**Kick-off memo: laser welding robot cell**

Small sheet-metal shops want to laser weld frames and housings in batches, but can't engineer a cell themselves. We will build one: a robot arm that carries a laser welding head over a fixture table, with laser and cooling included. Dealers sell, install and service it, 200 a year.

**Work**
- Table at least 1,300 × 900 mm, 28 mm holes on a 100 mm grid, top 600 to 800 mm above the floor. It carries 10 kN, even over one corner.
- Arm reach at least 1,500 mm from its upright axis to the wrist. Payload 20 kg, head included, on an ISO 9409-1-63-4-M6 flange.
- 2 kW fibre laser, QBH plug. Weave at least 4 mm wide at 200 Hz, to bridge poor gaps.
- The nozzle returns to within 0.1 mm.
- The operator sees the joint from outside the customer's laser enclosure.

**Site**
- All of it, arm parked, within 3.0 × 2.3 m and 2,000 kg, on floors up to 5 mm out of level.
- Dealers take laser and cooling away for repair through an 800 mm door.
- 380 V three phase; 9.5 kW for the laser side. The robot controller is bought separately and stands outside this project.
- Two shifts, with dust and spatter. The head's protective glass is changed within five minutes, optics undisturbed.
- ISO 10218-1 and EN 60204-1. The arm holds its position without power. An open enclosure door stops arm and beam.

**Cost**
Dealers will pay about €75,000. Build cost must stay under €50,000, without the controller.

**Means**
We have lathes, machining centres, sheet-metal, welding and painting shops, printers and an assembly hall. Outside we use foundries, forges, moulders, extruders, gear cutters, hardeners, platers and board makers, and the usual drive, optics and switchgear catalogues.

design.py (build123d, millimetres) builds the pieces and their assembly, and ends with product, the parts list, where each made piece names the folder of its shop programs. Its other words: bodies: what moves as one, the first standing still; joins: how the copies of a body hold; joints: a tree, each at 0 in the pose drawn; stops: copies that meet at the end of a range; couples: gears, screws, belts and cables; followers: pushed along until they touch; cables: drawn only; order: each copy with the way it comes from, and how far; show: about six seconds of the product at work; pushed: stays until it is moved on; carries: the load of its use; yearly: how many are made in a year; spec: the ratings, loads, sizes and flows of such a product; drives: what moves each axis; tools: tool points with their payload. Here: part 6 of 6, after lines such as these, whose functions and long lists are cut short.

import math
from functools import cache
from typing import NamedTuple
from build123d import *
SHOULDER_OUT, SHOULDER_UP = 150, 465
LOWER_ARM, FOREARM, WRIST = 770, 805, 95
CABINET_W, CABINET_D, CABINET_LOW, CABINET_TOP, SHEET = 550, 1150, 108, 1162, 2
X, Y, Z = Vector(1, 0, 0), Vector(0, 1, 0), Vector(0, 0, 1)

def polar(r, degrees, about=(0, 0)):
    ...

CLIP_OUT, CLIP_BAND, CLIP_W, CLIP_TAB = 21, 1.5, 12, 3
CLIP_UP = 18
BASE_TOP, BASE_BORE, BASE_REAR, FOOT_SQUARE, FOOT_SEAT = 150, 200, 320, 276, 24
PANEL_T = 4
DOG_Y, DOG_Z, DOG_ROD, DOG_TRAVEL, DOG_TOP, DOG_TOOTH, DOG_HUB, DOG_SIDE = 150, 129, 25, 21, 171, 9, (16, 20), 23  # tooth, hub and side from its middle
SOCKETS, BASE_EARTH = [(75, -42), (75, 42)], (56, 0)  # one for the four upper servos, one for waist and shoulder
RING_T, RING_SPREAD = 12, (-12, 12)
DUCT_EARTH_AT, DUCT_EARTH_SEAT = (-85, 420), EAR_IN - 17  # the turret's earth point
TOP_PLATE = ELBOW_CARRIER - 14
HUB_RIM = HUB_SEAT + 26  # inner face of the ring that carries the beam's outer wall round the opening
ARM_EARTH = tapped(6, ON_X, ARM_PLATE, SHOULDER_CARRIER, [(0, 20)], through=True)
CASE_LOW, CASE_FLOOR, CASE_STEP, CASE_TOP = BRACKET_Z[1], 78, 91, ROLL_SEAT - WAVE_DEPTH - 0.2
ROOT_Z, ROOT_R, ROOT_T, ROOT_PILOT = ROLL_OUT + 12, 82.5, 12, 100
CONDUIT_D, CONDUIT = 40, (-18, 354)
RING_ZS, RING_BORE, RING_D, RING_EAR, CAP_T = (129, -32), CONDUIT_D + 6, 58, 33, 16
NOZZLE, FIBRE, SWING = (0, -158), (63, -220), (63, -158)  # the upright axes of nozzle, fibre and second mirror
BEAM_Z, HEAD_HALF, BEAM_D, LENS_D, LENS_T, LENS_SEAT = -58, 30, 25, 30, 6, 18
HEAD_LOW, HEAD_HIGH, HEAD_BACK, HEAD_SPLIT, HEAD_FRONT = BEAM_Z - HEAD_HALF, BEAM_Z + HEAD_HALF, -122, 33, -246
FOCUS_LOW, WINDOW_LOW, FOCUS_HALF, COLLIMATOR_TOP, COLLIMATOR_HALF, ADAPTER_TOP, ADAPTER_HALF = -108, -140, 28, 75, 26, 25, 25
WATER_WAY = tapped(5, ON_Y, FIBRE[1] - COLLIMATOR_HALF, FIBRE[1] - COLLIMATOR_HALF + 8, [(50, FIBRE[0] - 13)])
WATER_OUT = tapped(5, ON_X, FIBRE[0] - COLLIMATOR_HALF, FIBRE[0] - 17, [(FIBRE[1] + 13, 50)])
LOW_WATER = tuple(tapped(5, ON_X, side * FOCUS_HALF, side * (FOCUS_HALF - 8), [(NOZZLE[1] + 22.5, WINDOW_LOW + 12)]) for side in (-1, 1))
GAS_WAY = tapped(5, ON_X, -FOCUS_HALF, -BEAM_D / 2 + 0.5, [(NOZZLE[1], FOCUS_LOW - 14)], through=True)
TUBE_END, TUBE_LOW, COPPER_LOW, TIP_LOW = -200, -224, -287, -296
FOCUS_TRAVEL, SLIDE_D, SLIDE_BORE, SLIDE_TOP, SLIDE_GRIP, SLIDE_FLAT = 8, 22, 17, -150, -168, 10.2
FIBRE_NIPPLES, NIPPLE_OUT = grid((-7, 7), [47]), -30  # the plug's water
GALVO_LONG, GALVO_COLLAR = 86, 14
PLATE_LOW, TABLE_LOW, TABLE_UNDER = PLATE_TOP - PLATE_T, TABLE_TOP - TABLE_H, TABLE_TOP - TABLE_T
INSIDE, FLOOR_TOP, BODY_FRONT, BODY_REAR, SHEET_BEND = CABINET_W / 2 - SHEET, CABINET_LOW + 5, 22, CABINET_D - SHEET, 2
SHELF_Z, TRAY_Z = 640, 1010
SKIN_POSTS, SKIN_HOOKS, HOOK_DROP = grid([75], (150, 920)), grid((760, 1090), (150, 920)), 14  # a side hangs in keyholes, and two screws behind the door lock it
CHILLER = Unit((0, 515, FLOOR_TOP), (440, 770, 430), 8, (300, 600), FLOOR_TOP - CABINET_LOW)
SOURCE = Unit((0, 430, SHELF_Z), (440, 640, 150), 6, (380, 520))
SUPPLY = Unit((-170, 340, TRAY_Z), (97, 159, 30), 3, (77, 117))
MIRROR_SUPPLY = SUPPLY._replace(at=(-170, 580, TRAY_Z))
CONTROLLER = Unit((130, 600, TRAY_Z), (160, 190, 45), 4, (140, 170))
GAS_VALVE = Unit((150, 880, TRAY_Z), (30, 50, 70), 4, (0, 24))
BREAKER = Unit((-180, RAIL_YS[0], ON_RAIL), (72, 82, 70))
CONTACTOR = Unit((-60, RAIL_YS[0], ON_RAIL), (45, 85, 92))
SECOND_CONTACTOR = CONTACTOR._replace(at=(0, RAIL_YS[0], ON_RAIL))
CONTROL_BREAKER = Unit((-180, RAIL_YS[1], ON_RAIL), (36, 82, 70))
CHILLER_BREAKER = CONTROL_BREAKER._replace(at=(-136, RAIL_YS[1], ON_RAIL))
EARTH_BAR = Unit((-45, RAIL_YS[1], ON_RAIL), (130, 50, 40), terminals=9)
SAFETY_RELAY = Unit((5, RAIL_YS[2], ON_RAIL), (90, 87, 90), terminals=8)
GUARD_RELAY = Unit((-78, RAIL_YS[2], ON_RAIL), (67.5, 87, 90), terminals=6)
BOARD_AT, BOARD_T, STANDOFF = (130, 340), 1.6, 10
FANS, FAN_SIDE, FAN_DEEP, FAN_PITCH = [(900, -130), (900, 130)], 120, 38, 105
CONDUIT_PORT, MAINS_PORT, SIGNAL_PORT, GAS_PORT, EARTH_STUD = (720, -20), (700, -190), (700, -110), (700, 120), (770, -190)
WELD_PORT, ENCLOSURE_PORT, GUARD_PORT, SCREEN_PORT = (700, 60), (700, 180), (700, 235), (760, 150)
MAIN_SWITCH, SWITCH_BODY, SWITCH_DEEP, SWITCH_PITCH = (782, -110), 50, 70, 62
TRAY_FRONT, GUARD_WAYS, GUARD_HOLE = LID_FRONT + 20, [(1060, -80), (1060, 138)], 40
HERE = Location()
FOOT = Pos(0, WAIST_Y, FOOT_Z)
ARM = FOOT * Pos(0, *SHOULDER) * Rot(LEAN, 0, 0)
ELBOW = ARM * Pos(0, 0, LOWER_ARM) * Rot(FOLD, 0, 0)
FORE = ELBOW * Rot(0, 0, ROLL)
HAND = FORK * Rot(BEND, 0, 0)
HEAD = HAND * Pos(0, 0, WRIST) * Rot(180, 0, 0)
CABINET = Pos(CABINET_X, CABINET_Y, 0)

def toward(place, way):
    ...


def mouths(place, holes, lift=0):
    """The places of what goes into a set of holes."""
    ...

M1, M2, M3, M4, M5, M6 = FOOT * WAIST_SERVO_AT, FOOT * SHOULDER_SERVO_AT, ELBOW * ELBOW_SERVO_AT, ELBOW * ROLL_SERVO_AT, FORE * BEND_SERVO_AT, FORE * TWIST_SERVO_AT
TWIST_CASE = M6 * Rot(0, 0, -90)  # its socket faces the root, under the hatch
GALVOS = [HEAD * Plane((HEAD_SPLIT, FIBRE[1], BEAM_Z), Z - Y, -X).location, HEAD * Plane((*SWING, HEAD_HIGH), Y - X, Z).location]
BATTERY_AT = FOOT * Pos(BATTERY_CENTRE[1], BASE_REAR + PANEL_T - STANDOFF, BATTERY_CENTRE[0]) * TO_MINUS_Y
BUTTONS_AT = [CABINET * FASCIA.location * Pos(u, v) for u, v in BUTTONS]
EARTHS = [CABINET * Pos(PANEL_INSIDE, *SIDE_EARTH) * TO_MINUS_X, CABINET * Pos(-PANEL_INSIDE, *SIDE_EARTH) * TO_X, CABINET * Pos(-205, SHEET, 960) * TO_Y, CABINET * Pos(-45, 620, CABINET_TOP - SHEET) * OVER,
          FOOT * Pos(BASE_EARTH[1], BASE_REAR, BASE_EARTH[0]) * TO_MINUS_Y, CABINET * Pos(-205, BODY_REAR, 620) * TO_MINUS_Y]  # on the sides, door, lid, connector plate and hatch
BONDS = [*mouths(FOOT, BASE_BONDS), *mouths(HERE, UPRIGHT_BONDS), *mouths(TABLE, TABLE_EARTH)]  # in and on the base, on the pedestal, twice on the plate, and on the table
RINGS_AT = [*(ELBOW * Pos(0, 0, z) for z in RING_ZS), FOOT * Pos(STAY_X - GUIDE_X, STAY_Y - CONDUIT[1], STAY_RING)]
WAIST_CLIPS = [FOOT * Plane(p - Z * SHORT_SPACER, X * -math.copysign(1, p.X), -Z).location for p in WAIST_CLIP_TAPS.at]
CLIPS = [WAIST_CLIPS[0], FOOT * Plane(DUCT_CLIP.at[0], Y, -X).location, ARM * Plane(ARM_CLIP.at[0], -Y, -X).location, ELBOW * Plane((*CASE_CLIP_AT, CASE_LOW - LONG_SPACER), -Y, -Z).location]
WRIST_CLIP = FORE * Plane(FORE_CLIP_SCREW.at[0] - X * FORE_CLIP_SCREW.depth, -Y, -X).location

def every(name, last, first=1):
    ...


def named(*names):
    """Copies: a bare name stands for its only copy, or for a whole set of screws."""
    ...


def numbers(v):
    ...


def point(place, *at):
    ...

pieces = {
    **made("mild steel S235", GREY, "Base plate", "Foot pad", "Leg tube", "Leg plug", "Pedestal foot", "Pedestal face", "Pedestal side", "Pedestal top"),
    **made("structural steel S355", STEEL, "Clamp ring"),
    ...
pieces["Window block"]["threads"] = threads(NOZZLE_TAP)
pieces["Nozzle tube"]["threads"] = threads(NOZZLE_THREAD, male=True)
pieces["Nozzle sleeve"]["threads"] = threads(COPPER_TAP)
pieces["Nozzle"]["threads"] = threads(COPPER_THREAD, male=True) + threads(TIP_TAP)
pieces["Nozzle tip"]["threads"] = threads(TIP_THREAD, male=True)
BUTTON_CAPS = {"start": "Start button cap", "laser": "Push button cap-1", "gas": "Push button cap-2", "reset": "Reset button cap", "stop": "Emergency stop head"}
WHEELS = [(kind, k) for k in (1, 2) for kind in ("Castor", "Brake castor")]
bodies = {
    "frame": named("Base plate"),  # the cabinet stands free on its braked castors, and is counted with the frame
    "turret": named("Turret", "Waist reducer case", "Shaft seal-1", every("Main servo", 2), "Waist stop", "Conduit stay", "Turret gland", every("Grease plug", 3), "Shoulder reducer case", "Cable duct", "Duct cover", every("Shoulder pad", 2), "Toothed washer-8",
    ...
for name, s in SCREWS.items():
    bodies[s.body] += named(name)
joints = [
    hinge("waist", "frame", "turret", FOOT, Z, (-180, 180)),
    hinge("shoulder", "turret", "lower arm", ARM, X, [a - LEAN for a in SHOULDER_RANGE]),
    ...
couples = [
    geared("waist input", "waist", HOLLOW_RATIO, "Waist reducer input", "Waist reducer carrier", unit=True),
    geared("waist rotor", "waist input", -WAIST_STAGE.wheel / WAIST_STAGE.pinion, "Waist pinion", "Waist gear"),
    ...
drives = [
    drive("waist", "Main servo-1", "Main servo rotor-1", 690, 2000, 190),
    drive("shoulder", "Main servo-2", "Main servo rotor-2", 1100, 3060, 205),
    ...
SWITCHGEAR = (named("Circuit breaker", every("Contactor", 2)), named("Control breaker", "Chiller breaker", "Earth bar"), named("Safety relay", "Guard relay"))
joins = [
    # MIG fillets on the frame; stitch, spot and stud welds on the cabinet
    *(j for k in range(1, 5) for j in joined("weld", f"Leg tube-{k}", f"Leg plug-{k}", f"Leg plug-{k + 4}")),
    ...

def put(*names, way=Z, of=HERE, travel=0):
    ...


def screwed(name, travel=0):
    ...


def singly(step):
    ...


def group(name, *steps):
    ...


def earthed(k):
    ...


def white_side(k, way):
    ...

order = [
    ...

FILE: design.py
    group("head", put("Mirror block"), put("Block dowel-1", "Block diamond pin-1", of=HEAD, travel=20), put("Block dowel-2", "Block diamond pin-2", way=-X, of=HEAD, travel=20),
          put("@collimator", of=HEAD, travel=20), screwed("Collimator screw", 125),
          put("Galvanometer-1", "Galvanometer mirror-1", of=GALVOS[0], travel=50), screwed("First galvo set screw"), put("Galvanometer-2", "Galvanometer mirror-2", of=GALVOS[1], travel=150), screwed("Second galvo set screw"),
          put("Mirror cover", way=-Y, of=HEAD, travel=15), screwed("Mirror cover screw"), put("@splitter", way=-X, of=HEAD, travel=100), screwed("Block screw"), put("Splitter cover", way=-X, of=HEAD, travel=30), screwed("Splitter screw"),
          put("Camera adapter", of=HEAD, travel=180), screwed("Camera adapter screw"), put("Camera", of=HEAD, travel=120),
          put("@focus", way=-Z, of=HEAD, travel=20), put("Window block", way=-Z, of=HEAD, travel=20), screwed("Focus block screw"), put("@drawer", way=-Y, of=HEAD, travel=70), screwed("Drawer screw"),
          put(every("Hose fitting", 4, 3), way=-X, of=HEAD, travel=15), put("Hose fitting-5", way=X, of=HEAD, travel=15), put("Nozzle tube", way=-Z, of=HEAD, travel=20), put("@nozzle", way=-Z, of=HEAD, travel=60), screwed("Focus set screw")),
    group("bracket", put("Head bracket"), put("Tool spigot", of=HEAD, travel=20), put("Work lamp", of=HEAD, travel=20)),
    put("@bracket", way=-Z, of=HEAD, travel=20), screwed("Bracket screw"), put("@head", way=-Y, of=HEAD, travel=40), screwed("Head screw"),

    white_side(1, -X), white_side(2, X),
    group("lid", put("Lid"), *earthed(4)), group("hatch", put("Rear hatch"), *earthed(6)),
    group("tray", put("Electrics tray"), put(every("Clinch nut", 14, 9), way=-Z, travel=20)),
    group("switchgear", put("Mounting plate"), put(every("Standoff", 8, 5), every("Clinch nut", 20, 15), way=-Z, travel=20), put(every("Mounting rail", 3), travel=20), screwed("Rail screw"), put(*SWITCHGEAR, travel=20),
          put("Control supply", "Mirror supply", "Wobble controller", "Gas valve", "Interlock board", travel=20), screwed("Supply screw"), screwed("Unit screw"), screwed("Interlock board screw")),
    group("fascia", put("Fascia"), put(every("Lid pin", 2), way=-Y, travel=15)),
    group("door", put("Door"), *earthed(3), put(every("Hinge cup", 2), way=-X, travel=20), put("Latch housing", "Latch lever", way=-Y, travel=40), put("Latch nut", way=Y, travel=35), put("Latch cam", way=Y, travel=20), screwed("Cam screw")),
    group("cabinet", put("Cabinet floor"), put(every("Weld nut", 16), travel=20), put("Air duct", travel=20), put("Cabinet wall-2", way=-X, travel=30), put("Door frame", way=-Y, travel=50), put("Rear wall", way=Y, travel=50),
          put("Source shelf", way=X, travel=560), put("@tray", travel=170), put("Tray guard", travel=170), put("@fascia", travel=80), put("Cabinet wall-1", way=X, travel=30), put("Buffer nut", way=Y, travel=15), put("Door buffer", way=-Y, travel=15),
          put(every("Clinch nut", 8), way=-Y, travel=20), put("Earth stud", way=Y, travel=25), put("Toothed washer-7", way=-Y, travel=25), put("Earth nut", way=-Y, travel=25),
          *(put(*(f"{kind} {part}-{k}" for part in ("plate", "fork", "wheel", "pedal") if f"{kind} {part}" in pieces), way=-Z, travel=20) for kind, k in WHEELS), screwed("Castor screw"),
          {"put": ["@side 1"], "path": [[0, 0, HOOK_DROP], [30, 0, 0]]}, screwed("Right panel screw", 60), {"put": ["@side 2"], "path": [[0, 0, HOOK_DROP], [-30, 0, 0]]}, screwed("Left panel screw", 60),
          *(put(body, cap, of=BUTTONS_AT[0], travel=60) for body, cap in zip(("Key switch", "Start button", *every("Push button", 2), "Reset button", "Emergency stop"), ("Key switch lock", *BUTTON_CAPS.values()))),
          *singly(put(every("Button nut", 6), way=-Z, of=BUTTONS_AT[0], travel=160)),
          *(put(f"Fan frame-{k}", f"Fan rotor-{k}", way=-Y, travel=40) for k in (1, 2)), screwed("Fan screw"), put(every("Fan guard", 2), way=-Y, travel=20), screwed("Guard screw"),
          put("Conduit gland", "Mains gland", every("Small gland", 6), way=Y, travel=25), put("Conduit gland nut", "Mains gland nut", every("Small gland nut", 6), way=-Y, travel=25),
          put("Main switch", "Main switch handle", way=Y, travel=85), screwed("Main switch screw", 90), *singly(put(every("Guard grommet", 2), way=Y, travel=15)),
          put("@switchgear", travel=170), screwed("Mounting plate screw", 170),
          put("Laser source", way=-Y, travel=800), screwed("Source screw"), put("Chiller", way=-Y, travel=950), screwed("Chiller screw"), put("@hatch", way=Y, travel=25), screwed("Hatch screw"),
          {"put": ["@lid"], "path": [[0, 12, 0], [0, 0, 40]]}, screwed("Lid screw"),
          {"put": ["@door"], "path": [[-20, 0, 0], [0, -60, 0]]}, put(every("Hinge pin", 2), way=-Z, travel=35)),
    put("@cabinet", way=-Y, travel=100),
]


def leg(body, place, *stops):
    """Points of a cable on one body: (x, y, z), or (x, y, z, way) where the way is fixed."""
    return [(body, Vector(point(place, *p[:3])), toward(place, p[3]) if len(p) > 3 else None) for p in stops]


def cable(d, *legs, finish="black rubber"):
    stops = sum(legs, [])
    ways = [way or stops[min(k + 1, len(stops) - 1)][1] - stops[max(k - 1, 0)][1] for k, (_, _, way) in enumerate(stops)]
    return {"d": d, "finish": finish, "through": [[body, numbers(p), numbers(way.normalized())] for (body, p, _), way in zip(stops, ways)]}


def in_clip(body, place, u, v, way):
    return leg(body, place, *((CLIP_OUT + u, way * y, CLIP_TAB / 2 + v, Y * way) for y in (-CLIP_W / 2, CLIP_W / 2)))


def up_the_waist(side, x, y):
    """From a socket in the base through its clip and the waist tube."""
    pin, way = SOCKETS[side][1] + x, 1 - 2 * side
    return (leg("frame", FOOT, (pin, BASE_REAR + PANEL_T - 22, 75 - y, -Y), (0.8 * pin, 200, 45 - y, -Y), (0.5 * pin, 132, 72 + y)) + in_clip("frame", WAIST_CLIPS[side], way * x, y, way)
            + leg("frame", FOOT, (x - 9 * way, y, 148, Z), (x - 9 * way, y, 262, Z)))


def through_the_duct(x, y):
    return leg("turret", FOOT, (-46, y - 14, 296 + x, -X), (-190, y - 50, 296 + x, -X), (x - 221, y - 72, 308), (x - 222, y - 112, 345)) + in_clip("turret", CLIPS[1], y, -x, -1)


def up_the_arm(x, y):
    """From the lower arm's hub through its clip and the elbow tube to the elbow's clip."""
    return (leg("lower arm", ARM, (x + HUB_RIM + 14, y, 70, Z), (x - 168, y - 10, 300)) + in_clip("lower arm", CLIPS[2], -y, -x, 1)
            + leg("lower arm", ARM, (x - 174, y, LOWER_ARM - 45, Z), (TOP_PLATE - 3, y, LOWER_ARM - x, X), (-12, y, LOWER_ARM - x, X)) + in_clip("elbow", CLIPS[3], x, y, -1))


def to_the_elbow(x, y):
    return up_the_waist(0, x, y) + through_the_duct(x, y) + leg("turret", FOOT, (x - 222, y - 148, 432, Z), (-186, y - SHOULDER_OUT, SHOULDER_UP - x, X)) + up_the_arm(x, y)


def out_of_the_turret(y):
    return up_the_waist(1, 0, y) + leg("turret", FOOT, (4 + y, -45, 300, -Y), (14 + y, y - 108, 305), (54, y - 128, 305, X), (106, y - 128, 305, X))


def down_the_forearm(x, y):
    return (leg("elbow", ELBOW, (42 + x, 4 + y, 25, Z), (20 + x, y, 46 + x)) + leg("forearm", FORE, (x, y, CASE_LOW + 3, Z), (x, y, ROOT_Z + 10, Z), (x - 12, y, 320, Z))
            + leg("forearm", WRIST_CLIP, *((-y, along, CLIP_UP - x, Y) for along in (-CLIP_W / 2, CLIP_W / 2))))


def in_cabinet(d, *stops, finish="grey plastic"):
    return cable(d, leg("frame", CABINET, *stops), finish=finish)


def terminal(unit, k, way=-Z):
    x, y = unit.terminal(k)
    return unit.at[0] + x, unit.at[1] + y, unit.at[2] + 0.6 * unit.size[2], way


def over_terminal(unit, k, way=Z):
    x, y, _, _ = terminal(unit, k)
    return x, y - 2, unit.at[2] + unit.size[2] + 4, way


def in_guard(k, angle, way):
    """A lead's place in one of the guard's grommets."""
    z, x = polar(7, angle, GUARD_WAYS[k])
    return x, TRAY_FRONT - SHEET / 2, z, way


def on_board(x, y, way=-Z):
    return BOARD_AT[0] + x, BOARD_AT[1] + y, TRAY_Z - SHEET + STANDOFF + BOARD_T, way


def port(at, y, way):
    return at[1], BODY_REAR + y, at[0], way


BREAKOUT, CONDUIT_LEAN = (FIBRE[0] - 18, FIBRE[1] - 6, 220), Vector(-0.25, -0.06, 1)


def on_head(d, finish, *stops):
    """A lead or hose that leaves the conduit above the fibre socket."""
    return cable(d, leg("flange", HEAD, (*BREAKOUT, -Z), *stops), finish=finish)


def on_stud(body, k, way=-Z):
    return leg(body, EARTHS[k - 1], (0, 0, 12, way))


def on_earth_screw(way, y, z):
    return leg("turret", FOOT, (DUCT_EARTH_SEAT - 4, DUCT_EARTH_AT[0] + y, DUCT_EARTH_AT[1] + z, way))


def on_arm_earth(way):
    return leg("lower arm", mouths(ARM, ARM_EARTH)[0], (0, 0, 7, way))


def on_bond(k, way):
    return leg("frame", BONDS[k], (0, 0, 7, way))


def at_fitting(port, way):
    return leg("flange", mouths(HEAD, port)[0], (0, 0, 19, way))


def at_nipple(k, way):
    return FIBRE[0] + NIPPLE_OUT, FIBRE[1] + FIBRE_NIPPLES[k][0], COLLIMATOR_TOP + FIBRE_NIPPLES[k][1], way


def to_the_floor(at):
    """Out of a small gland and down behind the cabinet."""
    return port(at, -10, Y), port(at, 22, Y), (at[1], 1250, 580), (at[1], 1255, 200), (at[1] + 20, 1290, 20), (at[1] + 150, 1345, 4)


OVER_TRAY, BEHIND, WATER, GAS, EARTH = TRAY_Z + 118, 1045, "blue plastic", "clear", "#9acd32 plastic"
SOURCE_REAR, CHILLER_REAR = SOURCE.at[1] + SOURCE.size[1] / 2 + 25, CHILLER.at[1] + CHILLER.size[1] / 2 + 25
INTO_CONDUIT = port(CONDUIT_PORT, -12, Y)

# Supply rails
#   380 V three phase, 32 A: mains gland > lockable main switch > 25 A circuit breaker > two contactors in series > laser source (6.5 kW). Ahead of that breaker, L1 goes by the 20 A breaker
#     to the chiller (2.8 kW); behind it, L2 goes by the 6 A breaker to both supplies. Their terminals lie behind the guard and under the screwed lid.
#   Earth: the mains core goes to the stud in the rear wall, and from there to the hatch and to the bar, which bonds rails and mounting plate and has a wire to the source, the chiller, both supplies,
#     each side, the door and the lid. The arm's earth comes with its sockets. Wires take it to the base and on to pedestal, base plate and table (EN 60204-1 8.2),
#     and past the bearings to turret, lower arm, elbow and forearm. The ring terminals aren't drawn
#   24 V, 6.5 A: control supply > interlock board (fused at 3 A) > both safety relays, contactor coils, gas valve, fans, button lamps and wobble controller, which feeds camera, screen and work lamp.
#   Picture: camera > conduit > wobble controller > screen (24 V 8 W). The screen comes boxed and hangs outside the site's laser enclosure, so only its lead is drawn.
#   +-15 V, 3 A: mirror supply > wobble controller, whose two drivers feed the galvanometers.
#   Stop circuit, category 3: each of the safety relay's two channels runs through a contact of the emergency stop and of the robot's own stop buttons.
#     The relay finds shorts between the channels, and resets on the release of the reset button, only while both contactors' mirror contacts are closed. Of its contacts, one feeds each contactor's coil,
#     two go to the robot controller, which cuts the drives and lets the brakes fall, and one to the board, in series with key switch and flow switch.
#   Guard circuit, category 3: each of the guard relay's two channels runs through a contact of the doors of the site's laser enclosure, and one of the robot controller's mode switch that is closed in automatic only.
#     The reset button's second contact resets it. Two of its contacts go to the controller's guard input, two to the source's interlock channels, and one to the board, in series with the laser button.
#     An open door halts the arm and the beam, and leaves the 380 V on. In teach mode the relay is open whatever the doors do, so that the laser is locked out; the controller then
#     passes over its guard input, and moves the arm at 250 mm/s at most while the pendant's three-position enabling switch is held in the middle (ISO 10218-1 5.7, 5.8).
#   Welding: the robot controller starts the wobble controller by the weld cable; that opens the gas valve, then fires the source while the laser button is down.
#   Fibre: a monitoring wire runs out and back in its cable. If that breaks, the source cuts the beam by itself.
#   Arm: the six amplifiers, 24 V brake outputs and encoder inputs are in the robot controller, which is left out. From the base's two sockets one hybrid cable
#     runs to each servo: 4 x 1 mm2 to J1 and J2 (6 A, 17 A peak), 4 x 0.5 to J3 (3 A, 9 A), 4 x 0.25 to J4, J5 and J6 (1.3 A, 4 A), each with pairs for brake, encoder and battery.
#     Each cable is loose ETFE cores in a greased braided sleeve. A clip holds the harness in every link (for J1 and J2 the turret's gland), so that each axis twists only its own length
#     and no plug is pulled. The roll twists most: 270 degrees in 0.5 m, which stretches a core 7 mm off the axis by 0.2%, less than its slack.
#     The plugs of J5 and J6 lie under the forearm's hatches, and the lead of J6 has a service loop.
#   3.6 V, 0.2 mA: battery board > the encoders' backup pins in the sockets. Its two cells are changed one after the other.
# Water for the head: conduit > fibre plug > collimator block > window block > conduit.
cables = [
    cable(CONDUIT_D, leg("flange", HEAD, (*FIBRE, COLLIMATOR_TOP + 56, Z), (*BREAKOUT, CONDUIT_LEAN))),
    cable(CONDUIT_D, leg("flange", HEAD, (*BREAKOUT, CONDUIT_LEAN)), leg("wrist", HERE, (24, 199, 1680), (10, 240, 1765)), leg("forearm", HERE, (-5, 365, 1830), (-7, 500, 1837)),
          leg("elbow", HERE, (-10, 620, 1865), (-12, 725, 1930)), leg("elbow", ELBOW, (*CONDUIT, RING_ZS[0] + RING_T, -Z), (*CONDUIT, RING_ZS[1], -Z)), leg("elbow", HERE, (-12, 1220, 2187), (-13, 1458, 2123)),
          leg("lower arm", HERE, (-14, 1608, 1910), (-14, 1638, 1690)), leg("turret", HERE, (-14, 1605, 1380), (-16, 1607, 1220)), leg("turret", RINGS_AT[2], (*CONDUIT, RING_T + 4, -Z), (*CONDUIT, -4, -Z)),
          leg("frame", FOOT, (-110, 250, 290), (-190, 420, 0), (-190, 470, -330), (-230, 330, -570), (-330, 0, -574)),
          leg("frame", HERE, (-560, 1120, 21), (-900, 1000, 21)), leg("frame", CABINET, (240, 900, 21), (0, 1050, 21), (-20, 1330, 120), (-20, 1440, 440), (-20, 1340, 680), port(CONDUIT_PORT, 50, -Y), port(CONDUIT_PORT, -12, -Y))),
    cable(11, out_of_the_turret(5.5), leg("turret", FOOT, (140, -92, 306), (122, -42, 312)), leg("turret", M1, (0, -91, 76, Z))),
    cable(11, out_of_the_turret(-5.5), leg("turret", M2, (0, -107, 125, Y))),
    *(cable(5, leg("turret", motor, (0, -91, 178, Z), (0, -84, 196), (0, -63, 186, Y))) for motor in (M1, M2)),
    cable(4, leg("frame", FOOT, (SOCKETS[1][1], BASE_REAR + PANEL_T - 22, 63, -Y), (20, 275, 58)), on_stud("frame", 5), finish=EARTH),
    cable(4, on_stud("frame", 5, Z), leg("frame", FOOT, (25, 250, 85), (55, 230, 145)), on_bond(0, -Z), finish=EARTH),
    cable(4, on_bond(1, Z), leg("frame", FOOT, (138, 338, 34, X), (160, 312, 40)), on_bond(2, -Z), finish=EARTH),
    cable(4, on_bond(2, Z), leg("frame", FOOT, (168, 318, 14, Y), (168, 330, -30, -Z), (166, 312, -350)), on_bond(3, -Z), finish=EARTH),
    cable(4, on_bond(5, Z), leg("frame", HERE, (690, 1022, TABLE_LOW - 20, -Z), (690, 1010, 300, -Z)), on_bond(4, -Z), finish=EARTH),
    cable(3, on_stud("frame", 5, Z), up_the_waist(0, 0, -7)[1:], through_the_duct(0, -7), leg("turret", FOOT, (-229, -125, 425, Y)), on_earth_screw(Y, -5.5, 0), finish=EARTH),
    cable(3, on_earth_screw(Z, 0, 5.5), leg("turret", FOOT, (-222, -118, 460, -Y), (-186, 12 - SHOULDER_OUT, SHOULDER_UP, X)), on_arm_earth(-Z), finish=EARTH),
    cable(3, on_arm_earth(Z), up_the_arm(0, -7), leg("elbow", ELBOW, (70, 8, 8)), leg("elbow", M3, (-36, -66, 120), (5, -40, 136, Y)), finish=EARTH),
    cable(3, on_arm_earth(Z), up_the_arm(-7, 0), down_the_forearm(-5, 0), leg("forearm", FORE, (22, 2, 500)), leg("forearm", TWIST_CASE, (0, -30, 78, Y)), finish=EARTH),
    cable(8, to_the_elbow(3.5, 3.5), leg("elbow", ELBOW, (70, -2, -4)), leg("elbow", M3, (-30, -62, 122), (0, -40, 136, Y))),
    cable(6.5, to_the_elbow(3.5, -3.5), leg("elbow", ELBOW, (70, -6, 6), (98, -30, -30), (88, -46, -51)), leg("elbow", M4, (0, -30, 113, Y))),
    cable(6.5, to_the_elbow(-3.5, 3.5), down_the_forearm(0, -3.5), leg("forearm", FORE, (36, -22, 498), (25, -39, 530), (-10, -39, 570), (-35, -39, 610, Z)), leg("forearm", M5, (0, -30, 95, Y + X))),
    cable(6.5, to_the_elbow(-3.5, -3.5), down_the_forearm(0, 3.5), leg("forearm", FORE, (18, 30, 500, -X), (-28, 22, 494), (-26, -14, 478), (6, -14, 484), (34, -4, 502)), leg("forearm", TWIST_CASE, (0, -30, 96, Y))),
    *(cable(3, leg("frame", BATTERY_AT, (47, 0, BOARD_T, Z), (40, -25, 45)), leg("frame", FOOT, (x, BASE_REAR + PANEL_T - 22, z + 12, Y))) for z, x in SOCKETS),
    on_head(6, GAS, (8, -213, 160), at_nipple(1, X)),
    cable(6, leg("flange", HEAD, at_nipple(0, -X), (14, -250, 108), (36, -284, 72)), at_fitting(WATER_WAY, -Z), finish=GAS),
    cable(6, at_fitting(WATER_OUT, Z), leg("flange", HEAD, (-36, -180, 20), (-68, -138, -96)), at_fitting(LOW_WATER[0], -Z), finish=GAS),
    cable(6, at_fitting(LOW_WATER[1], Z), leg("flange", HEAD, (72, -120, -95, Z), (72, -122, 50, Z), (56, -190, 160), (*BREAKOUT, Z)), finish=GAS),
    on_head(6, GAS, (10, -200, 150), (-42, -170, 30), (-68, -158, -90), (-FOCUS_HALF - 19, NOZZLE[1], FOCUS_LOW - 14, X)),
    on_head(4, "grey plastic", (62, -182, 140), (*SWING, HEAD_HIGH + GALVO_LONG, -Z)),
    on_head(4, "grey plastic", (18, -222, 130), (-26, -220, 10), (-34, FIBRE[1], BEAM_Z + 23, -Z)),
    on_head(4, "grey plastic", (24, -182, 170), (*NOZZLE, ADAPTER_TOP + 106, -Z)),
    on_head(4, "grey plastic", (40, -170, 150), (30, -125, 50), (30, -88, 8, Y)),
    in_cabinet(18, (70, 1385, 9), (-120, 1370, 45), (-190, 1320, 260), (-190, 1300, 580), port(MAINS_PORT, 34, -Y), port(MAINS_PORT, -12, -Y), (-190, 1060, 700, -Y), (-150, 1000, 735), port((MAIN_SWITCH[0] - 12, MAIN_SWITCH[1]), -SWITCH_DEEP, Y),
               finish="black rubber"),
    in_cabinet(14, port((MAIN_SWITCH[0] + 12, MAIN_SWITCH[1]), -SWITCH_DEEP, -Y), (-150, 1025, 870, Z), (-200, BEHIND - 10, 1060), (-205, 930, OVER_TRAY, -Y), over_terminal(BREAKER, 0, -Z), terminal(BREAKER, 0)),
    in_cabinet(4, port(MAINS_PORT, -12, -Y), (-170, 1105, 740), port(EARTH_STUD, -16, Y), finish=EARTH),
    cable(4, leg("frame", CABINET, port(EARTH_STUD, -16, -Y), (-235, 1090, 720), (-225, 1060, 620)), on_stud("frame", 6), finish=EARTH),
    in_cabinet(4, port(EARTH_STUD, -16, -Y), (-180, 1060, 840), (-120, BEHIND, 950, Z), (-112, 980, 1050, -Y), (-112, 820, 1050, -Y), (-70, 750, 1060), terminal(EARTH_BAR, 4), finish=EARTH),
    cable(4, on_stud("frame", 1, Z), leg("frame", CABINET, (200, 480, 900), (-20, 180, 980, Z), in_guard(0, 90, Y), (-119, 410, 1062, Y), (-119, 510, 1062, Y), (-66, 640, 1062, Y), terminal(EARTH_BAR, 5)), finish=EARTH),
    cable(4, on_stud("frame", 2, Z), leg("frame", CABINET, (-200, 480, 900), (-80, 180, 980, Z), in_guard(0, 180, Y), (-124, 410, 1062, Y), (-124, 510, 1062, Y), (-74, 640, 1062, Y), terminal(EARTH_BAR, 3)), finish=EARTH),
    cable(4, on_stud("door", 3, Z), leg("frame", CABINET, (-190, 70, 860), (-150, 150, 900), (-100, 180, 990, Z), in_guard(0, 270, Y), (-129, 410, 1062, Y), (-129, 510, 1062, Y), (-82, 640, 1062, Y), terminal(EARTH_BAR, 2)), finish=EARTH),
    cable(4, on_stud("frame", 4, Z), leg("frame", CABINET, (-20, 560, 1110), (-25, 650, 1075), terminal(EARTH_BAR, 6)), finish=EARTH),
    in_cabinet(3, terminal(EARTH_BAR, 0, Z), (-108, 600, 1060, -Y), (-135, 510, 1065), terminal(MIRROR_SUPPLY, 2), finish=EARTH),
    in_cabinet(3, terminal(EARTH_BAR, 1, Z), (-100, 600, 1050, -Y), (-117, 510, 1050, -Y), (-117, 320, 1052, -Y), (-135, 272, 1065), terminal(SUPPLY, 2), finish=EARTH),
    in_cabinet(4, terminal(EARTH_BAR, 7, Z), over_terminal(EARTH_BAR, 7), (36, 790, 1062, Y), (36, 985, 1050, Y), (-50, BEHIND - 15, 960, -Z), (-170, 880, 700), (-190, SOURCE_REAR - 25, SHELF_Z + 30, -Y), finish=EARTH),
    in_cabinet(4, terminal(EARTH_BAR, 8, Z), over_terminal(EARTH_BAR, 8), (44, 790, 1062, Y), (44, 985, 1050, Y), (-40, BEHIND - 15, 950, -Z), (-90, 980, 600), (-110, CHILLER_REAR - 25, 480, -Y), finish=EARTH),
    in_cabinet(10, terminal(BREAKER, 3, Z), (-115, 835, 1110, X), terminal(CONTACTOR, 0)),
    in_cabinet(10, terminal(CONTACTOR, 1, Z), (-35, 838, 1098, X), terminal(SECOND_CONTACTOR, 1)),
    in_cabinet(14, terminal(SECOND_CONTACTOR, 2, Z), over_terminal(SECOND_CONTACTOR, 2), (0, 900, OVER_TRAY + 10, Y), (-80, BEHIND, 1040, -Z), (-130, 930, 770), (-150, SOURCE_REAR, SHELF_Z + 75, -Y)),
    in_cabinet(10, terminal(BREAKER, 0, Z - Y), (-200, 805, 1115), (-150, 760, 1130, -Y), over_terminal(CHILLER_BREAKER, 0, -Z), terminal(CHILLER_BREAKER, 0)),
    in_cabinet(10, terminal(CHILLER_BREAKER, 3, Z), over_terminal(CHILLER_BREAKER, 3), (-128, 770, 1130, Y), (-180, 920, OVER_TRAY - 12, Y), (-170, BEHIND, 1020, -Z), (-225, 1010, 750, -Z), (-170, 990, 560),
               (-150, CHILLER_REAR - 25, 480, -Y)),
    in_cabinet(10, terminal(BREAKER, 2, Z), (-172, 780, 1115, -Y), over_terminal(CONTROL_BREAKER, 3, -Z), terminal(CONTROL_BREAKER, 3)),
    in_cabinet(7, terminal(CONTROL_BREAKER, 0, Z), (-192, 660, 1090, -Y), (-195, 540, 1075), terminal(MIRROR_SUPPLY, 0)),
    in_cabinet(7, terminal(MIRROR_SUPPLY, 1, Z), (-185, 440, 1075, -Y), (-195, 300, 1070), terminal(SUPPLY, 0)),
    in_cabinet(6, terminal(SUPPLY, 3, Z), (-40, 275, 1075, X), on_board(-42, -30)),
    in_cabinet(6, terminal(MIRROR_SUPPLY, 3, Z), (-110, 514, 1080, X), (20, 514, 1080, X), terminal(CONTROLLER, 0)),
    in_cabinet(6, on_board(38, 30, Z), (150, 440, 1080, Y), terminal(CONTROLLER, 2)),
    in_cabinet(5, on_board(-40, 30, Z), (65, 385, 1090), terminal(SAFETY_RELAY, 7)),
    in_cabinet(5, on_board(50, 0, Z), (100, 360, 1105, -X), terminal(SAFETY_RELAY, 6)),
    *(in_cabinet(6, terminal(SAFETY_RELAY, k, Z), (x, 450, 1120, Y), (x, 790, 1110, Y), terminal(contactor, 3)) for k, x, contactor in ((0, -32, CONTACTOR), (2, 5, SECOND_CONTACTOR))),
    in_cabinet(6, terminal(GUARD_RELAY, 0, Z), over_terminal(GUARD_RELAY, 0), (-100, 470, 1135, Y), (-100, 900, 1135, Y), (-100, BEHIND - 15, 1020, -Z), (-60, 900, 770), (-50, SOURCE_REAR - 25, SHELF_Z + 100, -Y)),
    in_cabinet(5, on_board(50, -18, Z), (110, 330, 1118, -X), (-30, 375, 1110), terminal(GUARD_RELAY, 5)),
    cable(5, leg("frame", CABINET, terminal(GUARD_RELAY, 4, Z), (40, 310, 1090), in_guard(1, 20, -Y)), leg("frame", BUTTONS_AT[4], (-4, 25, -78), (-4, 0, -45, Z)), finish="grey plastic"),
    in_cabinet(5, on_board(-20, 30, Z), (140, 600, 1100, Y), (150, 840, 1110), (*GAS_VALVE.at[:2], TRAY_Z + GAS_VALVE.size[2], -Z)),
    *(in_cabinet(4, on_board(0, 30, Z), (60 + x / 4, 700, 1110, Y), (x, BEHIND, 1080), (x, BODY_REAR - 24, z + FAN_SIDE / 2, -Z)) for z, x in FANS),
    in_cabinet(5, on_board(18, 30, Z), (225, 600, 1085, Y), (225, BEHIND, 1010, -Z), (215, 1010, 600), (210, CHILLER_REAR - 25, 480, -Y)),
    *(cable(5, leg("frame", CABINET, on_board(12 * k - 22, -30, Z), in_guard(1, 270 - 50 * k, -Y)), leg("frame", p, (0, 25, -72), (0, 0, -45, Z)), finish="grey plastic") for k, p in enumerate(BUTTONS_AT[:5])),
    *(cable(5, leg("frame", CABINET, terminal(SAFETY_RELAY, k, Z), (70, 320, 1075 + 5 * k), in_guard(1, 120 + 50 * k, -Y)), leg("frame", BUTTONS_AT[k], (4, 25, -78), (4, 0, -45, Z)), finish="grey plastic") for k in (4, 5)),
    in_cabinet(8, terminal(SAFETY_RELAY, 3, Z), (15, 455, 1135, Y), (-30, 900, 1140, Y), (-45, BEHIND + 15, 1020, -Z), (-60, 1050, 760), *to_the_floor(SIGNAL_PORT)),
    in_cabinet(6, terminal(GUARD_RELAY, 2, Z), over_terminal(GUARD_RELAY, 2), (-40, 500, 1146), (200, 600, 1125), (232, 960, 1075, Y), (205, BEHIND + 15, 990, -Z), (190, 1070, 750), *to_the_floor(ENCLOSURE_PORT)),
    in_cabinet(8, terminal(GUARD_RELAY, 3, Z), over_terminal(GUARD_RELAY, 3), (-30, 470, 1146), (215, 570, 1125), (246, 960, 1075, Y), (245, BEHIND + 15, 980, -Z), (238, 1070, 750), *to_the_floor(GUARD_PORT)),
    in_cabinet(6, (CONTROLLER.at[0], CONTROLLER.at[1] + CONTROLLER.size[1] / 2, TRAY_Z + 25, Y), (60, 790, 1045), (55, 990, 1045, Y), (45, BEHIND + 15, 950, -Z), (55, 1070, 750), *to_the_floor(WELD_PORT)),
    in_cabinet(6, (CONTROLLER.at[0] + 60, CONTROLLER.at[1] + CONTROLLER.size[1] / 2, TRAY_Z + 25, Y), (188, 990, 1045, Y), (178, BEHIND + 15, 950, -Z), (165, 1070, 810), *to_the_floor(SCREEN_PORT)),
    in_cabinet(8, terminal(CONTROLLER, 3, Z), (170, 600, OVER_TRAY - 10, Y), (60, BEHIND, 1040, -Z), (-10, 1070, 770), INTO_CONDUIT),
    in_cabinet(6, terminal(CONTROLLER, 1, Z), (100, 600, OVER_TRAY - 20, Y), (20, BEHIND, 1020, -Z), (0, 900, 770), (0, SOURCE_REAR - 25, SHELF_Z + 100, -Y)),
    in_cabinet(8, (150, SOURCE_REAR, SHELF_Z + 100, Y), (65, 960, 730), INTO_CONDUIT, finish="yellow plastic"),
    *(in_cabinet(14, (x, CHILLER_REAR, FLOOR_TOP + 380, Y), (x, 1010, 590, Z), (x, 910, SHELF_Z + 40, -Y), (x, SOURCE_REAR, SHELF_Z + 40, -Y), finish=WATER) for x in (60, 100)),
    *(in_cabinet(6, (x, CHILLER_REAR, FLOOR_TOP + 380, Y), (x - 70, 1050, 620), INTO_CONDUIT, finish=WATER) for x in (140, 180)),
    in_cabinet(6, (120, 1500, 3), (120, 1260, 120), (120, 1240, 600), port(GAS_PORT, 22, -Y), port(GAS_PORT, -10, -Y), (140, BEHIND + 15, 850, Z), (150, 1000, TRAY_Z + 18, -Y), (150, 919, TRAY_Z + 18, -Y), finish=GAS),
    in_cabinet(6, (150, 841, TRAY_Z + 18, -Y), (115, 805, TRAY_Z + 18, -X), (80, 850, TRAY_Z + 18, Y), (70, 1000, TRAY_Z + 18, Y), (30, BEHIND + 15, 850, -Z), INTO_CONDUIT, finish=GAS),
]


def in_fitting(port):
    return point(mouths(HEAD, port)[0], 0, 0, 1)


flows = [
    {"of": "water", "bar": 4, "in": in_fitting(WATER_WAY), "out": in_fitting(WATER_OUT), "bore": 2},
    {"of": "water", "bar": 4, "in": in_fitting(LOW_WATER[0]), "out": in_fitting(LOW_WATER[1]), "bore": 2},
    {"of": "argon", "bar": 0.1, "in": in_fitting(GAS_WAY), "out": point(HEAD, *NOZZLE, TIP_LOW + 2), "bore": 2},
]


def axes(*degrees):
    return {joint["name"]: a for joint, a in zip(joints, degrees)}


product = {
    "name": "Laser welding robot cell",
    "yearly": 200,
    "pieces": pieces,
    "bodies": bodies,
    "joins": joins,
    "joints": joints,
    "couples": couples,
    "followers": [{"joint": "waist dog", "between": named("Waist dog", "Waist stop"), "pushed": True}],
    "stops": [*({"joint": "waist dog", "at": side * DOG_TRAVEL, "between": named("Waist dog", f"Dog buffer-{k}")} for k, side in ((1, 1), (2, -1))),
              *({"joint": "focus", "at": at, "between": named("Nozzle sleeve", "Focus set screw")} for at in (-FOCUS_TRAVEL, FOCUS_TRAVEL))],
    "drives": drives,
    "tools": [{"on": "Tool flange-1", "at": point(HAND, 0, 0, WRIST), "payload_kg": 20}],  # the arm's rating; the 7 kg of head and bracket count toward it, but are carried on top of it here
    "carries": [{"on": ["Fixture table-1"], "newtons": 10000}],
    "cables": cables,
    "order": order,
    "show": [
        {"move": {"start": 4}, "seconds": 0.2},
        {"move": {"start": 0, **axes(-6.7, 14.5, 2.8, -20.4, -4.6, 10.9)}, "seconds": 1.1},
        {"move": axes(6.7, 14.4, 2.9, -16, -1.4, 20.9), "seconds": 0.9, "steady": True},
        {"move": axes(19.4, 17.6, -2.7, -11, 3.4, 29.7), "seconds": 0.9, "steady": True},
        {"move": axes(26.9, 2.7, 26.3, -21.6, -17.9, 46.9), "seconds": 1, "steady": True},
        {"move": axes(5, -22, -4, -40, -55, -40), "seconds": 1.2},
        {"move": axes(0, 0, 0, 0, 0, 0), "seconds": 0.9},
    ],
    # The mass is an estimate: 230 kg for the arm, and the plate, table, pedestal and cabinet by their sizes.
    # The power is what the cabinet's mains lead carries. The arm's servos, 5.8 kW installed, are fed apart, by the robot controller, which is not part of this design.
    "spec": {"grams": 1800000, "volts": 380, "watts": 9500, "flows": flows, "mates": [["Tool flange-1", "PCD 63"]]},
}
